**Three-jaw self-centring air gripper for hired robot cells**

**Who and why**
- Our customer hires out small robot cells that load round parts into lathes. Units change hands often, get knocked, and come back with customers' fingers fitted.
- They need a compact pneumatic three-jaw parallel gripper for the robot's wrist.

**Performance**
- Payload 1.5 kg.
- Jaw travel 4 mm each, all three together.
- Per jaw at 0.5 MPa, 30 mm above the finger seat: 74 N closing, 82 N opening.
- Supply up to 0.6 MPa, filtered, with no oil added.
- 60 cycles a minute.
- Centring repeatable within ±0.02 mm.
- One finger jammed at full pressure must not damage the gripper.

**Size and mass**
- Body within 60 mm diameter; circle swept by the open jaws within 75 mm.
- Mounting face to finger seat: 50 mm at most.
- Mass at most 300 g.

**Must fit**
- Robot adapter: 34 mm centring spigot, under 2 mm high; three M4 screws on a 44 mm circle, from the front or from behind; two opposed 3 mm dowels on that circle, one of them 22.5° from a front screw.
- Fingers: 8 mm wide seat, 2 mm cross key, two M4 screws 11 mm apart.
- Air fittings: M5.
- The fleet's slide-in magnetic position switches: slot 5 mm wide at the mouth, 6.2 mm inside, 6.3 mm deep. They trip at 3 mT.

**Use and service**
- Indoors, out of the coolant jet.
- The hire firm's workshop changes seals with hand tools.

**Volume and maker**
- 2,000 a year.
- The maker is a precision engineering firm with machining, sheet-metal, moulding and printing capacity, and outside foundries, forges, extruders, heat treaters, platers and fluid-power stockists.

## Design

## What the grip and the jam demand

The payload weighs 1.5 × 9.81 = 14.7 N. Three jaws at 74 N press with 222 N in all. A margin of 4 against slip therefore needs a finger friction of 4 × 14.7 / 222 = 0.265, so the payload depends on the fingers as well as on the gripper.

The finger force acts 30 mm above the seat and tries to tip the jaw. At 0.6 MPa the opening force rises to 82 × 0.6 / 0.5 = 98 N. About 40 mm above the middle of the jaw's guide, that makes 4 N m. The other hard case is the jam, where one jaw takes the whole piston thrust.

## One piston for three jaws

Three radial cylinders would each need 74 / 0.5 = 148 mm² of piston, or 13.7 mm bore before friction. They would still need a linkage to keep the jaws together. One central piston gives the centring directly.

Bell-crank levers could turn its stroke outward. A 3 mm pin in a 3 mm wide arm offers only 9 mm² of bearing, and each jaw gets two or more joints with play. I choose a wedge cam instead: three sloping T-keys run in T-slots in the jaws, so the same pair of parts pushes and pulls.

## Bore and wedge angle

A 32 mm bore with a 10 mm rod has 726 mm² on the rod side. At 0.5 MPa it pulls 363 N, or 121 N a jaw. A wedge leaning 40° from the axis makes that 121 / tan 40° = 144 N before friction. With grease at a friction of 0.12, I estimate 79 N closing and 88 N opening at the fingers.

A 25 mm bore with the same rod pulls 206 N, which scales the closing grip to about 45 N. A 40 mm bore needs 40 + 2 × (3.7 + 6.3) = 60 mm of body with the same wall and switch slots. That uses the whole diameter limit, and mass scaled by area passes 300 g.

At 45° the wedge loses about 16% of its output, and the grip falls to about 66 N. At 30° it grips harder, but the piston needs about 7 mm of stroke. At 40° it needs 4.9 mm, which moves the jaws 4.9 × 0.839 − 0.10 = 4.0 mm after backlash, with nothing in hand for tolerances.

Three turned lengths set the stroke: the body from end wall to ring groove, the piston between its stop faces, and the cap from ring to stop. I hold each within ±0.03 mm once coated, and allow ±0.07 mm for the bought ring. Together they can take 3 × 0.03 + 0.07 = 0.16 mm, so the piston gets 5.1 mm. That moves the jaws 4.2 mm at nominal sizes, and 4.94 × 0.839 − 0.10 = 4.04 mm at the least. The 0.04 mm over covers the ground wedge faces: 0.01 mm more play takes 0.013 mm, and 0.1° of lean takes 0.015 mm.

## Keys that carry a jammed jaw

Each key is 7 mm wide, with a 2.8 mm high head and a 2.8 mm neck. When closing, its shoulders bear on two strips 1.4 mm wide over at least 5 mm of slope, about 14 mm². At 0.6 MPa the normal force is 145 / sin 40° = 226 N, or 16 MPa. If one jaw stalls alone, that triples to 48 MPa. When opening, 483 N of thrust on equal strips of the outer face makes it about 54 MPa.

Sliding steel faces still need hardness. The cam is 16MnCr5, case-hardened to 60 HRC, with its rod in the same piece. The jaws are C45 at 48 HRC. Both working faces are ground, with 0.08 mm of play.

The jam also pushes the cam sideways with up to 483 / tan 40° = 575 N. The rod's bearing land is 10 mm across and 4.5 mm long, so the push alone makes 13 MPa. With the piston forward, the cam's overhang raises that to about 22 MPa. The rod is hard chromed and the bore hard anodised. The piston's lands are the second bearing.

## Jaw guides in the body

The jaw's foot is 14 × 5.94 mm and slides in a T-slot 6 mm high. Its 7.97 mm neck runs in an 8.03 mm gap. The 0.06 mm of play halves once both sides are coated, and each coated jaw is matched to a guide. With the jaw open, 18 mm of guide still holds it. The 4 N m tipping load then puts at least 220 N on each end.

## Folding the cylinder under the cam

Stacking piston, rod seal and bearing end to end adds length to the wrist's lever. Instead the rod bearing and its seal sit partly in a 17 mm boss that reaches 4.8 mm back from the end wall. The piston has an 18 mm well that swallows this boss. A well in the rear cap takes the piston bolt's head in the same way. The body is 41 mm high and the finger seats stand at 44 mm.

The cap is held by an internal ring. Air loads it with 0.6 × 911 mm² = 546 N, or about 6.5 MPa on the part of the groove's shoulder that the ring covers. Screws inside the spigot's diameter would find only the 1 mm step between bore and cap seat. The mouth of the cap seat also serves as the 34 mm centring recess.

## Making 2,000 bodies and 6,000 jaws

- **Body:** 6061-T6 extrusion. The die supplies the four undercut switch slots along the full length. The slug is then turned at both ends, milled and hard anodised. A die casting would need the same bores and guides machined, with a risk of pores in the sealing bore.
- **Jaws:** milled from flat bar. The sloping T-slot is broached so that its roots can have a radius. Guide and wedge faces are ground after hardening, so the corners carry run-outs for the wheel.
- **Cam:** turned, milled on an indexer, case-hardened and ground.
- **Piston and cap:** turned. The piston is 7075-T6, because 5.1 N m on the M5 bolt gives about 5.1 kN over 27 mm² at the rod's seat, or 190 MPa. That is too near the yield of 6061.
- **Cover:** laser-cut from 1 mm stainless sheet.

## Air, seals and switches

Both M5 ports sit in the one sector without switch slots. Each feeds its chamber through a 1.5 mm drilling. At 120 mm/s the piston displaces 804 × 120 mm³/s, so the air in the drilling moves at 55 m/s, well below choking. Raised stop faces leave the air a way in at both ends.

The seals are bought nitrile rings: O-rings for piston, cap and bolt, and a lip seal for the rod. Grease packed at assembly replaces oil in the air. A bought ring magnet in the piston works the switches. The gripper has no cable of its own, the hoses leave from the side, and the switch leads run out of their slots.

## Assembly and seal changes

1. The rod seal goes in from behind, then the jaws from outside. They wait 3.8 mm beyond open.
2. The cam drops in from the front. Its keys pass the jaws' noses, land on their lips about 4.5 mm above home, and draw the jaws in as it is pressed down.
3. The cover and its three screws follow.
4. The piston, with its seals and magnet, goes in from behind and is bolted to the rod. The jaws keep the cam from turning.
5. Cap and ring close the cylinder.

Ring pliers, two hooked picks to draw the cap and a hex key reach the piston, cap and bolt seals. The rod seal also needs the cover and cam out.

## Check against the brief

The model below leaves out the bought check valves, as it does the hoses and their fittings.

- **Body diameter:** met, 52 mm of 60 mm.
- **Open jaws:** met, 66 mm swept circle over the corners of the jaws' feet, within 75 mm.
- **Height:** met, 44 mm of 50 mm.
- **Mass:** met by the gripper alone, 246 g of 300 g by the parts' volumes, to be confirmed on the scales. With the check valves it isn't shown until they are chosen.
- **Jaw travel:** met by the sum of the limits, and to be tested. It is 4.2 mm at nominal sizes and 4.0 mm with every limit at its worst, for the 4 mm asked. The longest stroke closes the jaws 0.16 × 0.839 = 0.13 mm further. Toes 7.5 mm wide at the tip would meet before that. Mitred back to 6 mm, they can travel 2.2 − 3 / tan 60° = 0.5 mm further, and the cam 31.5 − 5.1 − 25.8 = 0.6 mm before it lands.
- **Grip:** to be tested. The 79 N and 88 N estimates rely on the grease and leave out the seals' drag, of which 23 N would use up the closing reserve. If friction rises to 0.17, closing falls to about 66 N. Below 74 N, the wedge needs a smaller angle and a longer stroke.
- **Payload:** to be tested with the grip. At 74 N a jaw, a margin of 4 takes serrated or rubber-faced fingers, or fingers that reach under the work. Smooth fingers at a friction of 0.1 hold 1.5 kg with a margin of 1.5. Above 222 × 0.1 / (4 × 9.81) = 0.57 kg they must give way to one of the other kinds.
- **Cycle rate:** to be tested. Two strokes at 120 mm/s take 0.09 s of each second.
- **Centring:** to be tested. The rod's 0.035 mm of play alone lets the cam shift ±0.018 mm of the ±0.02 mm, and tilt adds to that. The error at the fingers has to be worked out first, and the rod fitted closer if it is too large.
- **Jammed finger:** to be tested. Wedge and rod pressures are moderate, but the jaw guide takes a large tipping load: about 3 × 4 = 12 N m, or at least 660 N on each end. The stress in the guide's lips must be calculated before release.
- **Adapter, fingers and fittings:** met: 34 mm recess 2 mm deep, M4 threads and 4.5 mm holes on 44 mm, 3 mm dowel hole and slot at 22.5°; 7.97 mm seat, 2.02 mm cross slot, M4 at 11 mm; M5 ports.
- **Switches:** slots met, 5 and 6.2 mm wide and 6.3 mm deep; field to be tested. I estimate 3.6 mT when warm, a small reserve over 3 mT. Any shortfall calls for a stronger magnet.
- **Supply at 0.6 MPa without oil:** to be tested. The cylinder's stresses are low, but the grease has to last.
- **Seal changes:** to be tested. Hand tools fit every fastener. A plain cap might have to be pushed out by a little air through the opening port, which could shoot it at the fitter. This one has a groove turned behind its hub, which leaves a rim 1.2 mm wide, so two hooked picks draw it out by hand. I estimate 50 N to slide its greased O-ring, or 25 N a pick.
- **Volume:** processes chosen for 2,000 a year; not costed.
- **Knocks:** not shown. The buyer has to name a blow for which to size the jaws and guides.

The grip goes when the air goes, as there is no spring or lock. Each gripper therefore goes out with two bought pilot-operated check valves, one for each hose close to its port, to keep the part held. Together they may weigh 300 − 246 = 54 g. Each has a hand release for the trapped air, which must be let out before anyone removes the cap's ring; how long they hold has to be tested.

Three weak spots remain unsettled. The cover's notches leave the cam chamber open to dust, so they need wipers unless the buyer can keep dust away. The stops have no cushion, so the valve needs exhaust throttles; I have to ask whether the cells have them. Closing, the commoner grip, uses the weaker rod side, so its test decides the wedge angle.

design.py (build123d, millimetres) builds the pieces and their assembly, and ends with product, the parts list, where each made piece names the folder of its shop programs. Its other words: bodies: what moves as one, the first standing still; joints: a tree, each at 0 in the pose drawn; flexible: thin and springy; stops: copies that meet at the end of a range; couples: gears, screws, belts and cables; order: each copy with the way it comes from, and how far; show: about six seconds of the product at work; stands: false if it is held, hung or bolted down; mounted: what a wall, door or bench holds; part_of: the larger machine; yearly: how many are made in a year; spec: the ratings, loads, sizes and flows of such a product; aside: pushed off its place meanwhile; drives: what moves each axis; tools: tool points with their payload; tolerances: datums, sizes and fits that matter, by piece.

FILE: design.py
"""Three-jaw pneumatic centric gripper, 32 mm bore, with its jaws open.

A double-acting piston moves a wedge cam. Three sloping T-keys on the cam push and pull the jaws along radial T-slots in the body.
Heights are measured from the rear mounting face, and angles from the first jaw.
"""
from math import cos, pi, radians, sin, tan

from build123d import *


# Body, outside
BODY_D, BODY_H = 52, 41
RIM_W, RIM_H = 2.5, 1.5
BREAK = 0.3
JAW_ANGLES = (0, 120, 240)
SECTOR = 60  # from a jaw to the mounting hole beside it
GROOVED_SECTORS, PORT_SECTOR = (60, 180), 300
HEADING = 90  # of the first jaw in the product's frame

# Undercut grooves for magnetic switches
GROOVE_SPREAD = 19.5
GROOVE_ANGLES = [sector + side * GROOVE_SPREAD for sector in GROOVED_SECTORS for side in (-1, 1)]
GROOVE_MOUTH, GROOVE_W = 5, 6.2
GROOVE_FLOOR_R, GROOVE_LIP_R = 19.7, 23.3

BOLT_CIRCLE, MOUNT_HOLE_D = 44, 4.5
POCKET_W = 7.8  # 8 would leave only a skin beside the switch grooves
POCKET_DEPTH, POCKET_FILLET, POCKET_BREAK = 9, 0.2, 0.2
MOUNT_THREAD, MOUNT_THREAD_DEPTH = 4, 6
DOWEL_D, DOWEL_DEPTH, DOWEL_SLOT_L = 3, 3, 4  # 3 H9
DOWEL_ANGLE = PORT_SECTOR - 22.5

# Jaws and their guides
JAW_STROKE, JAW_OPEN_R = 4.2, 32.4  # at nominal sizes; every gripper reaches 4
JAW_L, JAW_H, JAW_EDGE = 24.5, 13.5, 0.4
NOSE_R = JAW_OPEN_R - JAW_L
NOSE_H = 9.2  # the nose passes under the cover
GUIDE_Z, GUIDE_H, GUIDE_W, GUIDE_PLAY = 30.5, 6, 14.4, 0.06  # the coats take half of the play
MILLED_LIMIT, GROUND_LIMIT = 0.012, 0.005  # plus or minus, on the fitting widths of guides and jaws before coating
FOOT_W, FOOT_H = 14, GUIDE_H - GUIDE_PLAY
TOE_L, TOE_W = 1.5, 6  # the foot reaches in past the nose, so that a key coming straight down lands on its lips
TOE_MITRE = (FOOT_W - TOE_W) / 2 / tan(radians(SECTOR))  # lead-in; also clears the next jaw when closed
PAD_L, PAD_W = 20, 7.97  # finger seat 8 h9
GUIDE_NECK_W = PAD_W + GUIDE_PLAY
PAD_X = JAW_L - PAD_L / 2
NECK_RELIEF_R, NECK_RELIEF_DEPTH = 0.5, 0.3  # round run-out for the grinding wheel where the neck meets the foot
NECK_RELIEF_Y, NECK_RELIEF_Z = (face + NECK_RELIEF_R - NECK_RELIEF_DEPTH for face in (PAD_W / 2, FOOT_H))
CROSS_SLOT_W, CROSS_SLOT_DEPTH = 2.02, 2  # finger key 2 H9 once coated
FINGER_THREAD, FINGER_THREAD_DEPTH, FINGER_PITCH = 4, 8, 11

# Wedge: a T-key on the cam (60 HRC) in a T-slot of the jaw (48 HRC); the working faces of both are ground
WEDGE_ANGLE = 40  # from the axis
KEY_W = 7
KEY_NECK_W, KEY_HEAD_H, KEY_H = 2.8, 2.8, 6
KEY_TIP_R = 11.3  # cut back to pass the nose of a waiting jaw
KEY_PLAY, KEY_SIDE_PLAY = 0.08, 0.4  # on the working faces, and across the neck
ROOT_R = 0.5  # at the roots of keys and rod
SLOT_ROOT_R, SLOT_ROOT_SINK = 0.8, 0.1  # the slot's roots lie below its faces: they let the wheel run out and hold grease
STROKE = round((JAW_STROKE + KEY_PLAY / cos(radians(WEDGE_ANGLE))) / tan(radians(WEDGE_ANGLE)), 1)  # of the piston, with the keys' backlash
# Limits on the stroke, once coated: 0.03 either way on the body from end wall to ring groove, on the piston between its stop faces
# and on the cap from ring to stop, and 0.07 on the ring; the wedge faces lean within 0.1 degrees
KEY_SLOT_W, KEY_SLOT_H, KEY_SLOT_NECK_W = 9.3, KEY_HEAD_H + KEY_PLAY, KEY_NECK_W + KEY_SIDE_PLAY
LIP_BACK = KEY_H - ROOT_R  # from the slot's floor; the lips stay clear of the key's roots
KEY_RELIEF_W, KEY_RELIEF = 4.2, 0.5
CAM_Z, CAM_H = 31.5, 8  # keys and jaws overlap by 5 mm or more along the slope at both ends of the stroke
CAM_HUB_D, CAM_FILLET = 14, 2.5
CHAMBER_Z, CHAMBER_D, CHAMBER_ARM_R, CHAMBER_ARM_W = 25.8, 16, 15, 7.8
JAW_WAIT = 3.8  # beyond open, within 0.4 either way, while the cam is put in
CAM_LANDING = JAW_WAIT / tan(radians(WEDGE_ANGLE))  # above its place, where its keys have entered the waiting jaws

# Cover
RECESS_D, RECESS_BREAK, COVER_D, COVER_T = 27, 0.1, 26.7, 1
COVER_Z = BODY_H - COVER_T
NOTCH_R, NOTCH_W = 6.8, 8.4
SCREW_CIRCLE, SCREW_D, SCREW_L, SCREW_HEAD_D = 20.5, 2, 5, 3.6
SCREW_HOLE_D, SCREW_SINK_D = 2.4, 3.8
SCREW_THREAD_DEPTH = 5

# Cylinder
BORE, ROD_HOLE_D = 32, 10
WALL_Z = 22.5  # front end of the bore
SEAT_D, SEAT_Z = 34.05, 7.5  # cap seat; its mouth is the centring recess, 34 H9 once anodised
LEAD_W, LEAD_L = 0.3, 0.8  # 20 degree lead-in for the seals on bore and cap seat
RING_Z, RING_T = 2, 1.2  # JIS B 2804 internal ring 34
RING_GROOVE_D, RING_GROOVE_W = 35.7, 1.35  # JIS B 2804

# Rod bearing: a boss on the end wall reaches into the piston and holds the seal, which leaves a land of 4.5 mm next to the cam
ROD_BOSS_D, ROD_BOSS_Z = 17, 17.7
ROD_GROOVE_Z, ROD_GROOVE_D, ROD_GROOVE_W = 18.5, 13, 2.5  # JIS B 2406 groove P10
ROD_LIP_D = 10.6  # the lip that keeps the seal in stands clear of the rod

# Air ports, M5 x 0.8 for gasket-sealed fittings: (angle, height)
OPEN_PORT, CLOSE_PORT = (PORT_SECTOR + 15, 9), (PORT_SECTOR - 22.5, 24.5)
PORT_THREAD, PORT_THREAD_DEPTH = 5, 5
SPOT_D, SPOT_R = 9.5, 25.4
PASSAGE_D = 1.5
RISER_R, RISER_D, RISER_DEPTH = 13.5, 2, 3  # joins the closing port to the rod side

# Piston and rod
PISTON_D, PISTON_H = BORE - 0.1, 9  # its lands are the rod's second bearing; the coats take half of the play
PISTON_Z = WALL_Z - PISTON_H
BOSS_D, REAR_BOSS_H, FRONT_BOSS_H = 23, 1, 0.5  # stop faces that leave the air a way in
PISTON_WELL_D, PISTON_WELL_DEPTH = ROD_BOSS_D + 1, WALL_Z - ROD_BOSS_Z + 0.2  # takes the rod bearing's boss
PISTON_O_RING, SEAL_GROOVE_Z, SEAL_GROOVE_D, SEAL_GROOVE_W = (28, 2), 2, 28.6, 2.5  # squeezed 15%
MAGNET_GROOVE_Z, MAGNET_GROOVE_D, MAGNET_GROOVE_W = 5.4, 21, 2.2
MAGNET_D, MAGNET_T = 31.5, 2
BOLT_D, BOLT_L, BOLT_HEAD_D, BOLT_HEAD_H, BOLT_KEY = 5, 10, 8.5, 5, 4  # ISO 4762
BOLT_HOLE_D = 5.3
BOLT_FILLET = 0.2  # the hole's chamfer clears the fillet under the head
PILOT_DEPTH = PISTON_WELL_DEPTH + 1.5  # from the front stop face to the rod's seat
BOLT_O_RING, GLAND_D, GLAND_DEPTH = (5, 1), 7.5, 0.8  # squeezed 20%
ROD_D, ROD_L = ROD_HOLE_D - 0.08, CAM_Z - WALL_Z + PILOT_DEPTH  # hard chrome and anodising leave 0.035 of play
ROD_LEAD_W, ROD_LEAD_L = 0.2, 0.5  # the rod enters its seal from the heel
ROD_THREAD_DEPTH = 9
ROD_RELIEF_D = 9.6  # round run-out for the grinding wheel; it stays above the bearing

# Rear cap
CAP_Z = RING_Z + RING_T
CAP_D, CAP_H = SEAT_D - 0.1, SEAT_Z - RING_Z - RING_GROOVE_W  # pushed home, it leaves the ring's groove clear
CAP_STOP_H = PISTON_Z - STROKE - CAP_Z
CAP_WELL_D, CAP_WELL_DEPTH = 10, BOLT_HEAD_H + 0.3  # takes the bolt's head
CAP_HUB_D, CAP_HUB_H = 16, RING_T - 0.1  # floor of the well, inside the retaining ring and clear of the centring recess
PULL_NECK_D, PULL_GROOVE_D, PULL_GROOVE_W = 13.6, 22, 1.5  # groove behind the hub's rim, for drawing the cap out with hooked picks
CAP_O_RING, CAP_GROOVE_Z, CAP_GROOVE_D, CAP_GROOVE_W = (31, 1.5), 1.2, 31.6, 2  # squeezed 20%

# Grease, put on at assembly and good for life, so that the air needs no oil:
#   keys, T-slots and jaw guides: 0.5 g of lithium EP grease with MoS2, NLGI 2 (DIN 51825 KPF2K-20), friction 0.08 to 0.12
#   bore, rod, rod bearing and all seals: 0.5 g of plain lithium grease that suits NBR, NLGI 2 (DIN 51825 K2K-20)
# Ratings: at 0.5 MPa the piston pulls 121 N a jaw and the wedge makes it 144 N; a friction of 0.12 in wedge and guides leaves 79 N closing and 88 N opening
RATED_MPA, MOST_MPA = 0.5, 0.6
PULL_AREA = pi / 4 * (BORE**2 - ROD_HOLE_D**2)
GRIP_N, SPREAD_N, GRIP_DISTANCE = 74, 82, 30

PITCH = {2: 0.4, 4: 0.7, 5: 0.8}  # ISO metric coarse
DRILL_POINT = 140
RUN_OUT = 2  # pitches drilled past a blind thread
MOUTH = {2: 2.6, 4: 4.3, 5: 5.2}  # countersink of each thread
UPRIGHT = (Align.CENTER, Align.CENTER, Align.MIN)
HANGING = (Align.CENTER, Align.CENTER, Align.MAX)
OUTWARD = (Align.MIN, Align.CENTER)


def polar(radius, angle, z=0):
    return (radius * cos(radians(angle)), radius * sin(radians(angle)), z)


def point_length(d):
    """Length of a drill's cone."""
    return d / 2 / tan(radians(DRILL_POINT / 2))


def turned(*outline):
    """A solid of revolution about z, from (radius, height) corners."""
    with BuildPart(mode=Mode.PRIVATE) as solid:
        with BuildSketch(Plane.XZ):
            Polygon(*outline, align=None)
        revolve(axis=Axis.Z)
    return solid.part


def drilled_hole(d, depth):
    """A blind hole down from z = 0."""
    return turned((0, 0), (d / 2, 0), (d / 2, -depth), (0, -depth - point_length(d)))


def tapped_hole(d, depth):
    """A countersunk blind thread down from z = 0, with its tap drill."""
    core, drilled, mouth = d - PITCH[d], depth + RUN_OUT * PITCH[d], MOUTH[d]
    return turned((0, 0), (mouth / 2, 0), (d / 2, (d - mouth) / 2), (d / 2, -depth), (core / 2, -depth),
                  (core / 2, -drilled), (0, -drilled - point_length(core)))


def wedge_plane(radius, height):
    """The face on which a key pushes its jaw: z is its outward normal, and x runs down the slope."""
    lean = radians(WEDGE_ANGLE)
    return Plane((radius, 0, height), x_dir=(sin(lean), 0, -cos(lean)), z_dir=(cos(lean), 0, sin(lean)))


def across(wedge):
    """The plane of a key's section: y is the wedge's outward normal."""
    return Plane(wedge.origin, x_dir=wedge.y_dir, z_dir=wedge.x_dir)


CAM_WEDGE = wedge_plane(NOSE_R, CAM_H)
JAW_Z = GUIDE_Z + GUIDE_PLAY / 2
JAW_WEDGE = wedge_plane(0, CAM_Z + CAM_H - JAW_Z)


def make_body():
    radius, ring_top = BODY_D / 2, RING_Z + RING_GROOVE_W
    cover_thread, mount_thread = tapped_hole(SCREW_D, SCREW_THREAD_DEPTH), tapped_hole(MOUNT_THREAD, MOUNT_THREAD_DEPTH)
    port_thread, riser = tapped_hole(PORT_THREAD, PORT_THREAD_DEPTH), drilled_hole(RISER_D, RISER_DEPTH)
    passage = drilled_hole(PASSAGE_D, SPOT_R - RISER_R)
    with BuildPart() as body:
        # Barrel with cap seat, bore, rod bearing, cam chamber and cover recess
        with BuildSketch(Plane.XZ):
            Polygon((SEAT_D / 2 + BREAK, 0), (radius - BREAK, 0), (radius, BREAK), (radius, BODY_H - RIM_H), (radius - RIM_W, BODY_H),
                    (RECESS_D / 2 + RECESS_BREAK, BODY_H), (RECESS_D / 2, BODY_H - RECESS_BREAK), (RECESS_D / 2, COVER_Z),
                    (CHAMBER_D / 2 + BREAK, COVER_Z), (CHAMBER_D / 2, COVER_Z - BREAK), (CHAMBER_D / 2, CHAMBER_Z),
                    (ROD_HOLE_D / 2 + BREAK, CHAMBER_Z), (ROD_HOLE_D / 2, CHAMBER_Z - BREAK),
                    (ROD_HOLE_D / 2, ROD_GROOVE_Z), (ROD_LIP_D / 2, ROD_GROOVE_Z), (ROD_LIP_D / 2, ROD_BOSS_Z + BREAK), (ROD_LIP_D / 2 + BREAK, ROD_BOSS_Z),
                    (ROD_BOSS_D / 2, ROD_BOSS_Z), (ROD_BOSS_D / 2, WALL_Z),
                    (BORE / 2, WALL_Z), (BORE / 2, SEAT_Z + LEAD_L), (BORE / 2 + LEAD_W, SEAT_Z),
                    (SEAT_D / 2, SEAT_Z), (SEAT_D / 2, ring_top + LEAD_L), (SEAT_D / 2 + LEAD_W, ring_top),
                    (RING_GROOVE_D / 2, ring_top), (RING_GROOVE_D / 2, RING_Z), (SEAT_D / 2, RING_Z), (SEAT_D / 2, BREAK), align=None)
            with Locations((0, ROD_GROOVE_Z)):
                Rectangle(ROD_GROOVE_D / 2, ROD_GROOVE_W, align=Align.MIN, mode=Mode.SUBTRACT)
        revolve(axis=Axis.Z)

        # Switch grooves
        with BuildSketch():
            with Locations(*[Rot(0, 0, angle) * Pos(GROOVE_FLOOR_R, 0) for angle in GROOVE_ANGLES]):
                Rectangle(GROOVE_LIP_R - GROOVE_FLOOR_R, GROOVE_W, align=OUTWARD)
                Rectangle(radius, GROOVE_MOUTH, align=OUTWARD)
        extrude(amount=BODY_H, mode=Mode.SUBTRACT)

        # Jaw guides, and room under them for the cam's keys
        for width, height in ((GUIDE_W, GUIDE_H), (GUIDE_NECK_W, BODY_H - GUIDE_Z)):
            with BuildSketch(Plane.XY.offset(GUIDE_Z)):
                with PolarLocations(0, 3):
                    Rectangle(JAW_OPEN_R, width, align=OUTWARD)
            extrude(amount=height, mode=Mode.SUBTRACT)
        with BuildSketch(Plane.XY.offset(CHAMBER_Z)):
            with PolarLocations(CHAMBER_ARM_R / 2, 3):
                SlotOverall(CHAMBER_ARM_R, CHAMBER_ARM_W)
        extrude(amount=GUIDE_Z - CHAMBER_Z, mode=Mode.SUBTRACT)

        # Mounting holes under open pockets for the screw heads; the thin posts left beside the switch grooves carry no working load
        with BuildPart(mode=Mode.PRIVATE) as pocket:
            with BuildSketch(Plane.XY.offset(-POCKET_DEPTH)):
                SlotCenterPoint((POCKET_W / 2, 0), (0, 0), POCKET_W)
            extrude(amount=POCKET_DEPTH)
            fillet(pocket.edges().group_by(Axis.Z)[0], POCKET_FILLET)
            with BuildSketch(Plane.XY):
                SlotCenterPoint((POCKET_W / 2, 0), (0, 0), POCKET_W + 2 * POCKET_BREAK)
            extrude(amount=-POCKET_BREAK, taper=45)
        with Locations((0, 0, BODY_H)):
            with PolarLocations(BOLT_CIRCLE / 2, 3, SECTOR):
                add(pocket.part, mode=Mode.SUBTRACT)
        with Locations(Pos(0, 0, BODY_H - POCKET_DEPTH), Rot(180, 0, 0)):
            with PolarLocations(BOLT_CIRCLE / 2, 3, SECTOR):
                CounterSinkHole(MOUNT_HOLE_D / 2, MOUNT_HOLE_D / 2 + POCKET_BREAK, counter_sink_angle=90)

        # Threads for the cover
        with Locations((0, 0, COVER_Z)):
            with PolarLocations(SCREW_CIRCLE / 2, 3, SECTOR):
                add(cover_thread, mode=Mode.SUBTRACT)

        # Rear threads, dowel hole and dowel slot
        with PolarLocations(BOLT_CIRCLE / 2, 3):
            add(mount_thread, rotation=(180, 0, 0), mode=Mode.SUBTRACT)
        with BuildSketch(Plane.XY.rotated((0, 0, DOWEL_ANGLE))):
            with Locations((BOLT_CIRCLE / 2, 0)):
                Circle(DOWEL_D / 2)
            with Locations((-BOLT_CIRCLE / 2, 0)):
                SlotOverall(DOWEL_SLOT_L, DOWEL_D)
        extrude(amount=DOWEL_DEPTH, mode=Mode.SUBTRACT)
        chamfer(body.edges(Select.LAST).group_by(Axis.Z)[0], BREAK)

        # Ports and air passages
        with Locations(*[Plane(polar(SPOT_R, angle, z), z_dir=polar(1, angle)) for angle, z in (OPEN_PORT, CLOSE_PORT)]):
            Cylinder(SPOT_D / 2, SPOT_D, align=UPRIGHT, mode=Mode.SUBTRACT)
            add(port_thread, mode=Mode.SUBTRACT)
            add(passage, mode=Mode.SUBTRACT)
        with Locations(polar(RISER_R, CLOSE_PORT[0], WALL_Z)):
            add(riser, rotation=(180, 0, 0), mode=Mode.SUBTRACT)
    return body.part


def key_slot_section(stock=0):
    """The jaw's T-slot with its floor at y = 0, less any grinding stock on floor and lips."""
    neck, lip, roots = KEY_SLOT_NECK_W / 2, -KEY_SLOT_H, KEY_SLOT_W - 2 * SLOT_ROOT_R
    with BuildSketch(mode=Mode.PRIVATE) as section:
        with Locations((0, lip / 2)):
            Rectangle(roots, KEY_SLOT_H - 2 * stock)
            with GridLocations(roots, 0, 2, 1):
                SlotOverall(KEY_SLOT_H + 2 * SLOT_ROOT_SINK, 2 * SLOT_ROOT_R, rotation=90)
        Rectangle(KEY_RELIEF_W, 2 * KEY_RELIEF)
        flank = [(neck, -KEY_H), (neck, lip - ROOT_R), (neck + 2 * ROOT_R, lip + ROOT_R)]
        Polygon(*flank, *[(-x, y) for x, y in flank[::-1]], align=None)
    return section.sketch


def make_jaw():
    """Origin: under the nose, on the sole; x runs outward."""
    finger_thread, key_slot = tapped_hole(FINGER_THREAD, FINGER_THREAD_DEPTH), key_slot_section()
    with BuildPart() as jaw:
        # Foot; the short upper edges of its ends are only tumbled
        with BuildSketch() as foot:
            side = [(JAW_L, FOOT_W / 2), (TOE_MITRE - TOE_L, FOOT_W / 2), (-TOE_L, TOE_W / 2)]
            Polygon(*side, *[(x, -y) for x, y in side[::-1]], align=None)
            chamfer(foot.vertices().group_by(Axis.X)[-1], JAW_EDGE)
        extrude(amount=FOOT_H)
        chamfer(jaw.edges().group_by(Axis.Z)[0], JAW_EDGE)
        chamfer(jaw.edges().group_by(Axis.Z)[-1].filter_by(Axis.X), BREAK)

        # Nose and finger pad with its cross slot
        with BuildSketch(Plane.XY.offset(FOOT_H)):
            Rectangle(PAD_X, PAD_W, align=OUTWARD)
        extrude(amount=NOSE_H - FOOT_H)
        with BuildSketch(Plane.XY.offset(FOOT_H)) as pad:
            with Locations((PAD_X, 0)):
                Rectangle(PAD_L, PAD_W)
            chamfer(pad.vertices(), JAW_EDGE)
        extrude(amount=JAW_H - FOOT_H)
        with Locations((PAD_X, 0, JAW_H)):
            Box(CROSS_SLOT_W, FOOT_W, CROSS_SLOT_DEPTH, align=HANGING, mode=Mode.SUBTRACT)
        chamfer(jaw.edges().group_by(Axis.Z)[-1], JAW_EDGE)
        with BuildSketch(Plane.YZ):
            with Locations((NECK_RELIEF_Y, NECK_RELIEF_Z), (-NECK_RELIEF_Y, NECK_RELIEF_Z)):
                Circle(NECK_RELIEF_R)
        extrude(amount=JAW_L, both=True, mode=Mode.SUBTRACT)
        with Locations((PAD_X, 0, JAW_H)):
            with GridLocations(FINGER_PITCH, 0, 2, 1):
                add(finger_thread, mode=Mode.SUBTRACT)

        # Sloping T-slot for the key, and the bevel under its lips
        # It is broached, as the T-slot cutters have no corner radius
        with BuildSketch(across(JAW_WEDGE)):
            add(key_slot)
        extrude(amount=JAW_L, both=True, mode=Mode.SUBTRACT)
        split(bisect_by=JAW_WEDGE.offset(-LIP_BACK), keep=Keep.TOP)
    return jaw.part


def make_cam():
    """Wedge cam and piston rod in one. Origin: on the axis, under the head."""
    bolt_thread = tapped_hole(BOLT_D, ROD_THREAD_DEPTH)
    with BuildPart() as cam:
        # Hub with three arms
        with BuildSketch() as star:
            Circle(CAM_HUB_D / 2)
            with PolarLocations(0, 3):
                Rectangle(KEY_TIP_R, KEY_W, align=OUTWARD)
            fillet(star.vertices().sort_by_distance((0, 0, 0))[:6], CAM_FILLET)
        extrude(amount=CAM_H)

        # Each arm is cut down to a sloping T-key
        reach = 2 * KEY_TIP_R
        for angle in JAW_ANGLES:
            with BuildSketch(Rot(0, 0, angle) * across(CAM_WEDGE).location) as waste:
                Rectangle(2 * reach, 2 * KEY_H)
                Rectangle(KEY_W, KEY_HEAD_H, align=(Align.CENTER, Align.MAX), mode=Mode.SUBTRACT)
                Rectangle(KEY_NECK_W, KEY_H, align=(Align.CENTER, Align.MAX), mode=Mode.SUBTRACT)
                fillet(waste.vertices().filter_by_position(Axis.X, -KEY_NECK_W, KEY_NECK_W), ROOT_R)
            extrude(amount=reach, both=True, mode=Mode.SUBTRACT)

        # Piston rod, ground and hard chromed
        with BuildSketch(Plane.XZ):
            Polygon((0, 0), (0, -ROD_L), (ROD_D / 2 - ROD_LEAD_W, -ROD_L), (ROD_D / 2, ROD_LEAD_L - ROD_L), (ROD_D / 2, -ROOT_R),
                    (ROD_RELIEF_D / 2 + ROOT_R, 0), align=None)
            with Locations((ROD_RELIEF_D / 2 + ROOT_R, -ROOT_R)):
                Circle(ROOT_R, mode=Mode.SUBTRACT)
        revolve(axis=Axis.Z)
        with Locations((0, 0, -ROD_L)):
            add(bolt_thread, rotation=(180, 0, 0), mode=Mode.SUBTRACT)
    return cam.part


def make_piston():
    """Origin: on the rear stop face"""
    front = PISTON_H - FRONT_BOSS_H
    with BuildPart() as piston:
        with Locations((0, 0, REAR_BOSS_H)):
            Cylinder(PISTON_D / 2, front - REAR_BOSS_H, align=UPRIGHT)
        chamfer(piston.edges().filter_by(GeomType.CIRCLE), BREAK)
        Cylinder(BOSS_D / 2, PISTON_H, align=UPRIGHT)

        # Grooves for the seal and the magnet
        with BuildSketch(Plane.XZ):
            with Locations((SEAL_GROOVE_D / 2, SEAL_GROOVE_Z)):
                Rectangle(BORE, SEAL_GROOVE_W, align=Align.MIN)
            with Locations((MAGNET_GROOVE_D / 2, MAGNET_GROOVE_Z)):
                Rectangle(BORE, MAGNET_GROOVE_W, align=Align.MIN)
        revolve(axis=Axis.Z, mode=Mode.SUBTRACT)

        # Well for the bearing's boss, pilot for the rod, gland for the O-ring, hole for the bolt
        with Locations((0, 0, PISTON_H)):
            for d, depth in ((PISTON_WELL_D, PISTON_WELL_DEPTH), (ROD_HOLE_D, PILOT_DEPTH)):
                Hole(d / 2, depth)
                chamfer(piston.edges(Select.LAST).filter_by(GeomType.CIRCLE).sort_by(Axis.Z)[-1], BREAK)
            CounterBoreHole(BOLT_HOLE_D / 2, GLAND_D / 2, PILOT_DEPTH + GLAND_DEPTH)
        chamfer(piston.edges().group_by(Axis.Z)[0].sort_by(SortBy.RADIUS)[0], BOLT_FILLET)
    return piston.part


def make_cap():
    """Origin: on the face that bears on the retaining ring"""
    with BuildPart() as cap:
        Cylinder(CAP_D / 2, CAP_H, align=UPRIGHT)
        chamfer(cap.edges().filter_by(GeomType.CIRCLE), BREAK)
        Cylinder(BOSS_D / 2, CAP_STOP_H, align=UPRIGHT)
        Cylinder(CAP_HUB_D / 2, CAP_HUB_H, align=HANGING)
        with Locations((0, 0, CAP_STOP_H)):
            Hole(CAP_WELL_D / 2, CAP_WELL_DEPTH)
        with BuildSketch(Plane.XZ):
            with Locations((CAP_GROOVE_D / 2, CAP_GROOVE_Z)):
                Rectangle(BORE, CAP_GROOVE_W, align=Align.MIN)
            with Locations((PULL_NECK_D / 2, 0)):
                Rectangle((PULL_GROOVE_D - PULL_NECK_D) / 2, PULL_GROOVE_W, align=Align.MIN)
        revolve(axis=Axis.Z, mode=Mode.SUBTRACT)
    return cap.part


def make_cover():
    with BuildPart() as cover:
        with BuildSketch():
            Circle(COVER_D / 2)
            with PolarLocations(NOTCH_R, 3):
                Rectangle(COVER_D, NOTCH_W, align=OUTWARD, mode=Mode.SUBTRACT)
        extrude(amount=COVER_T)
        with Locations((0, 0, COVER_T)):
            with PolarLocations(SCREW_CIRCLE / 2, 3, SECTOR):
                CounterSinkHole(SCREW_HOLE_D / 2, SCREW_SINK_D / 2, counter_sink_angle=90)
    return cover.part


def make_cover_screw():
    """ISO 7046 M2 x 5 with a cross recess, tightened to 0.2 N m with thread locker. Origin: on top of the head."""
    rim, tip = (SCREW_SINK_D - SCREW_HEAD_D) / 2, PITCH[SCREW_D] / 2
    cross_l, cross_w, cross_depth = 2.4, 0.7, 1.1
    with BuildPart() as screw:
        with BuildSketch(Plane.XZ):
            Polygon((0, 0), (0, -SCREW_L), (SCREW_D / 2 - tip, -SCREW_L), (SCREW_D / 2, tip - SCREW_L),
                    (SCREW_D / 2, (SCREW_D - SCREW_SINK_D) / 2), (SCREW_HEAD_D / 2, -rim), (SCREW_HEAD_D / 2, 0), align=None)
        revolve(axis=Axis.Z)
        with BuildSketch(Plane.XZ, Plane.YZ):
            Polygon((-cross_l / 2, 0), (-cross_w / 2, -cross_depth), (cross_w / 2, -cross_depth), (cross_l / 2, 0), align=None)
        extrude(amount=cross_w / 2, both=True, mode=Mode.SUBTRACT)
        Cone(cross_w / 4, cross_w, cross_depth, align=HANGING, mode=Mode.SUBTRACT)
    return screw.part


def make_piston_bolt():
    """ISO 4762 M5 x 10, tightened to 5.1 N m with thread locker"""
    with BuildPart() as bolt:
        Cylinder(BOLT_HEAD_D / 2, BOLT_HEAD_H, align=UPRIGHT)
        Cylinder(BOLT_D / 2, BOLT_L, align=HANGING)
        ends = bolt.edges().filter_by(GeomType.CIRCLE).sort_by(Axis.Z)
        chamfer([ends[0], ends[-1]], BOLT_D / 10)
        with BuildSketch(Plane.XY.offset(BOLT_HEAD_H)):
            RegularPolygon(BOLT_KEY / 2, 6, major_radius=False)
        extrude(amount=-0.55 * BOLT_HEAD_H, mode=Mode.SUBTRACT)
    return bolt.part


def make_retaining_ring():
    """JIS B 2804 internal ring 34, as it sits in its groove"""
    back, eccentric, gap = 3.5, 0.8, 6
    lug_d, lug_r, lug_angle, eye_d = 4.8, 14.8, 21.5, 2.5
    with BuildPart() as ring:
        with BuildSketch():
            Circle(RING_GROOVE_D / 2)
            with Locations((eccentric, 0)):
                Circle(RING_GROOVE_D / 2 - back + eccentric, mode=Mode.SUBTRACT)
            Rectangle(RING_GROOVE_D, gap + lug_d / 2, align=OUTWARD, mode=Mode.SUBTRACT)
            with Locations(polar(lug_r, lug_angle), polar(lug_r, -lug_angle)):
                Circle(lug_d / 2)
                Circle(eye_d / 2, mode=Mode.SUBTRACT)
        extrude(amount=RING_T)
    return ring.part


def make_magnet():
    """A split ring, sprung open over the piston. It works the user's switches in the outside grooves"""
    gap = 0.5
    with BuildPart() as magnet:
        with BuildSketch():
            Circle(MAGNET_D / 2)
            Circle(MAGNET_GROOVE_D / 2, mode=Mode.SUBTRACT)
            Rectangle(MAGNET_D, gap, align=OUTWARD, mode=Mode.SUBTRACT)
        extrude(amount=MAGNET_T / 2, both=True)
    return magnet.part


def make_rod_seal():
    """U-cup with its lips toward the cylinder, at its free size. Origin: on its heel"""
    inner, outer = ROD_HOLE_D / 2, ROD_GROOVE_D / 2
    height, heel, flare, lip = 2.1, 0.9, 0.2, 0.6
    with BuildPart() as seal:
        with BuildSketch(Plane.XZ):
            Polygon((inner, 0), (inner, -heel), (inner - flare, -height), (inner - flare + lip, -height), ((inner + outer) / 2, -heel),
                    (outer + flare - lip, -height), (outer + flare, -height), (outer, -heel), (outer, 0), align=None)
        revolve(axis=Axis.Z)
    return seal.part


def make_o_ring(bore, cord):
    with BuildPart() as ring:
        Torus((bore + cord) / 2, cord / 2)
    return ring.part


if __name__ == "__main__":
    body, jaw, cam, piston, cap, cover = make_body(), make_jaw(), make_cam(), make_piston(), make_cap(), make_cover()
    cover_screw = make_cover_screw()
    assembly = Compound(children=[
        Location((0, 0, 0), HEADING) * body,  # Body-1
        *[Location(polar(NOSE_R, HEADING + angle, JAW_Z), HEADING + angle) * jaw for angle in JAW_ANGLES],  # Jaw
        Location((0, 0, CAM_Z), HEADING) * cam,  # Cam-1
        Location((0, 0, COVER_Z), HEADING) * cover,  # Cover-1
        *[Location(polar(SCREW_CIRCLE / 2, HEADING + SECTOR + angle, BODY_H)) * cover_screw for angle in JAW_ANGLES],  # Cover screw
        Location((0, 0, ROD_GROOVE_Z + ROD_GROOVE_W)) * make_rod_seal(),  # Rod seal-1
        Location((0, 0, PISTON_Z)) * piston,  # Piston-1
        Location((0, 0, PISTON_Z + SEAL_GROOVE_Z + SEAL_GROOVE_W / 2)) * make_o_ring(*PISTON_O_RING),  # Piston seal-1
        Location((0, 0, PISTON_Z + MAGNET_GROOVE_Z + MAGNET_GROOVE_W / 2)) * make_magnet(),  # Magnet-1
        Location((0, 0, WALL_Z - PILOT_DEPTH - GLAND_DEPTH / 2)) * make_o_ring(*BOLT_O_RING),  # Bolt O-ring-1
        Location((0, 0, PISTON_Z), (180, 0, 0)) * make_piston_bolt(),  # Piston bolt-1
        Location((0, 0, CAP_Z)) * cap,  # Cap-1
        Location((0, 0, CAP_Z + CAP_GROOVE_Z + CAP_GROOVE_W / 2)) * make_o_ring(*CAP_O_RING),  # Cap O-ring-1
        Location((0, 0, RING_Z), HEADING) * make_retaining_ring(),  # Retaining ring-1
    ])

JAWS = [(f"Jaw-{n}", f"jaw {n}", HEADING + angle) for n, angle in enumerate(JAW_ANGLES, 1)]
FRONT, REAR = [0, 0, 1], [0, 0, -1]
SHOULDER_Y, NECK_MID_Z = (FOOT_W + PAD_W) / 4, (FOOT_H + NOSE_H) / 2  # gauging points on a jaw's guide faces

product = {
    "name": "Three-jaw pneumatic centric gripper, 32 mm bore",
    "yearly": 2000,
    "pieces": {
        "Body": {"folder": "body", "material": "aluminium 6061-T6", "finish": "anodised aluminium"},
        "Jaw": {"folder": "jaw", "material": "steel C45", "finish": "#77777b phosphated steel"},
        "Cam": {"folder": "cam", "material": "case-hardening steel 16MnCr5", "finish": "blackened steel"},
        "Piston": {"folder": "piston", "material": "aluminium 7075-T6", "finish": "anodised aluminium"},  # the bolt's preload bears on it with 190 MPa
        "Cap": {"folder": "cap", "material": "aluminium 6061-T6", "finish": "anodised aluminium"},
        "Cover": {"folder": "cover", "material": "stainless steel 304", "finish": "#757371 darkened steel"},
        "Cover screw": {"bought": "ISO 7046 M2x5 countersunk screw, cross recess", "material": "steel", "finish": "nickel", "grams": 0.13,
                        "threads": [{"male": True, "d": SCREW_D, "pitch": PITCH[SCREW_D], "from": [0, 0, -COVER_T], "to": [0, 0, -SCREW_L]}]},
        "Piston bolt": {"bought": "ISO4762 M5x10", "finish": "stainless steel"},
        "Retaining ring": {"bought": "internal retaining ring (circlip) JIS B 2804 34 x 1.2", "material": "spring steel", "finish": "blackened steel", "grams": 2.6, "flexible": True},
        "Magnet": {"bought": "rubber-bonded ferrite magnet ring 31.5 x 21 x 2, split, axially magnetised, 0.24 T", "material": "rubber", "finish": "black rubber", "grams": 3.1},  # ferrite powder in nitrile
        "Piston seal": {"bought": "ORING 28x2", "material": "rubber NBR"},
        "Rod seal": {"bought": "pneumatic rod lip seal 10 x 13 x 2.1 NBR", "material": "rubber NBR", "finish": "black rubber", "grams": 0.13},
        "Cap O-ring": {"bought": "ORING 31x1.5", "material": "rubber NBR"},
        "Bolt O-ring": {"bought": "ORING 5x1", "material": "rubber NBR"},
    },
    "bodies": {
        "body": ["Body-1", "Cover-1", "Cover screw-1", "Cover screw-2", "Cover screw-3", "Rod seal-1", "Cap-1", "Cap O-ring-1", "Retaining ring-1"],
        "piston": ["Piston-1", "Cam-1", "Piston bolt-1", "Bolt O-ring-1", "Piston seal-1", "Magnet-1"],
        **{name: [copy] for copy, name, angle in JAWS},
    },
    "joints": [
        {"name": "piston", "type": "slide", "on": "body", "moves": "piston", "at": [0, 0, WALL_Z], "axis": FRONT, "range": [-STROKE, 0]},
        *[{"name": name, "type": "slide", "on": "body", "moves": name, "at": polar(NOSE_R + JAW_L / 2, angle, GUIDE_Z + GUIDE_H / 2),
           "axis": polar(1, angle), "range": [-JAW_STROKE, 0]} for copy, name, angle in JAWS],
    ],
    # Each jaw follows its sliding wedge by tan 40 = 0.84, after 0.1 mm of backlash at each reversal; the ratio is the mean over the stroke
    "couples": [{"follows": name, "drive": "piston", "ratio": JAW_STROKE / STROKE, "between": [copy, "Cam-1"]} for copy, name, angle in JAWS],
    "stops": [{"joint": "piston", "at": 0, "between": ["Piston-1", "Body-1"]},
              {"joint": "piston", "at": -STROKE, "between": ["Piston-1", "Cap-1"]}],
    # Supply: air at 0.1 to 0.6 MPa from an outside 5/2 valve, through the two M5 ports. The gripper has no electric part.
    # The ratings are the weaker, closing pull. There is no spring or lock: outside pilot-operated check valves, one close to each port, hold the grip if the air fails.
    "drives": [{"joint": "piston", "by": ["Body-1", "Piston-1"], "rated": round(RATED_MPA * PULL_AREA), "peak": round(MOST_MPA * PULL_AREA), "speed": 120, "brake": False}],
    # The payload is a fifteenth of the summed grip; a margin of 4 against slip takes fingers that are serrated, rubber-faced or reach under the work
    "tools": [{"on": "Jaw-1", "at": [0, 0, GUIDE_Z + JAW_H + GRIP_DISTANCE], "payload_kg": 1.5}],
    "order": [
        # Guides, T-slots, keys, bore, rod and seals are greased before they go in
        {"put": ["Body-1"]},
        {"put": ["Rod seal-1"], "from": REAR, "travel": 30},
        *[{"put": [copy], "from": polar(1, angle), "travel": JAW_L} for copy, name, angle in JAWS],
        # The jaws wait drawn out. The cam comes straight down past their noses until its keys land on their lips; pressed home from there, it draws them in.
        {"put": ["Cam-1"], "from": FRONT, "travel": 25,
         "aside": {"Body-1": [0, 0, -CAM_LANDING], "Rod seal-1": [0, 0, -CAM_LANDING], **{copy: polar(JAW_WAIT, angle, -CAM_LANDING) for copy, name, angle in JAWS}}},
        {"put": ["Cover-1"], "from": FRONT, "travel": 10},
        {"put": ["Cover screw-1", "Cover screw-2", "Cover screw-3"], "from": FRONT, "travel": 10},
        {"group": "piston", "steps": [
            {"put": ["Piston-1"]},
            {"put": ["Magnet-1"], "from": FRONT, "travel": 10},
            {"put": ["Piston seal-1"], "from": REAR, "travel": 10},
            {"put": ["Bolt O-ring-1"], "from": FRONT, "travel": 10}]},
        {"put": ["@piston"], "from": REAR, "travel": 25},
        {"put": ["Piston bolt-1"], "from": REAR, "travel": 30},
        {"group": "cap", "steps": [{"put": ["Cap-1"]}, {"put": ["Cap O-ring-1"], "from": FRONT, "travel": 10}]},
        {"put": ["@cap"], "from": REAR, "travel": 12},
        {"put": ["Retaining ring-1"], "from": REAR, "travel": 10},
    ],
    "show": [{"move": {"piston": to}, "seconds": seconds} for to, seconds in ((-STROKE, 1.5), (0, 1.5), (-STROKE, 0.7), (0, 0.7), (-STROKE, 0.7), (0, 0.7))],
    # Guides and jaws are gauged before coating; once coated, each jaw is matched to a guide for 0.01 to 0.05 of play.
    "tolerances": {
        "Body": {"general": "ISO 2768-mK",
                 "datums": [[BOLT_CIRCLE / 2, 0, GUIDE_Z], [SEAT_D / 2, 0, RING_Z / 2], [BOLT_CIRCLE / 2, -GUIDE_NECK_W / 2, GUIDE_Z + NECK_MID_Z]],
                 "features": [*[{"at": list(Vector(BOLT_CIRCLE / 2, SHOULDER_Y, GUIDE_Z + GUIDE_H).rotate(Axis.Z, angle)), "place": MILLED_LIMIT} for angle in JAW_ANGLES],
                              {"at": [BOLT_CIRCLE / 2, GUIDE_NECK_W / 2, GUIDE_Z + NECK_MID_Z], "place": MILLED_LIMIT},
                              {"at": polar(BOLT_CIRCLE / 2, DOWEL_ANGLE, DOWEL_DEPTH / 2), "size": "H9"}]},
        "Jaw": {"general": "ISO 2768-mK",
                "datums": [[PAD_X, 0, 0], [PAD_X, -PAD_W / 2, NECK_MID_Z], [PAD_X - CROSS_SLOT_W / 2, 0, JAW_H - CROSS_SLOT_DEPTH / 2]],
                "features": [{"at": [PAD_X, SHOULDER_Y, FOOT_H], "place": GROUND_LIMIT},
                             {"at": [PAD_X, PAD_W / 2, NECK_MID_Z], "place": GROUND_LIMIT},
                             {"at": [PAD_X + CROSS_SLOT_W / 2, 0, JAW_H - CROSS_SLOT_DEPTH / 2], "place": MILLED_LIMIT}]},
    },
    "stands": False,
    "mounted": ["Body-1"],
    "part_of": "robot arm",
    "spec": {
        "grams": 246,
        "size": [None, None, GUIDE_Z + JAW_H],
        "mates": [["Body-1", "PCD 44"], ["Body-1", "M5"], ["Body-1", "M4"], ["Jaw-1", "M4"]],
        "work": [{"drive": "piston", "by": "fluid", "out": "jaw 1", "travel": JAW_STROKE, "newtons": 3 * GRIP_N, "rated": round(RATED_MPA * PULL_AREA)}],
        "loads": [{"in": "Body-1", "bar": 10 * MOST_MPA},
                  *[{"on": copy, "newtons": SPREAD_N * MOST_MPA / RATED_MPA, "way": polar(-1, angle), "at": polar(NOSE_R + PAD_X, angle, GUIDE_Z + JAW_H + GRIP_DISTANCE)} for copy, name, angle in JAWS]],
        "flows": [
            {"of": "air", "bar": 10 * MOST_MPA, "in": polar(SPOT_R - 2, HEADING + angle, z), "out": polar(RISER_R, HEADING + angle, chamber_z),
             "open": {"piston": piston_at}, "bore": PASSAGE_D}
            for (angle, z), chamber_z, piston_at in ((OPEN_PORT, PISTON_Z - STROKE / 2, 0), (CLOSE_PORT, WALL_Z - STROKE / 2, -STROKE))
        ],
    },
}
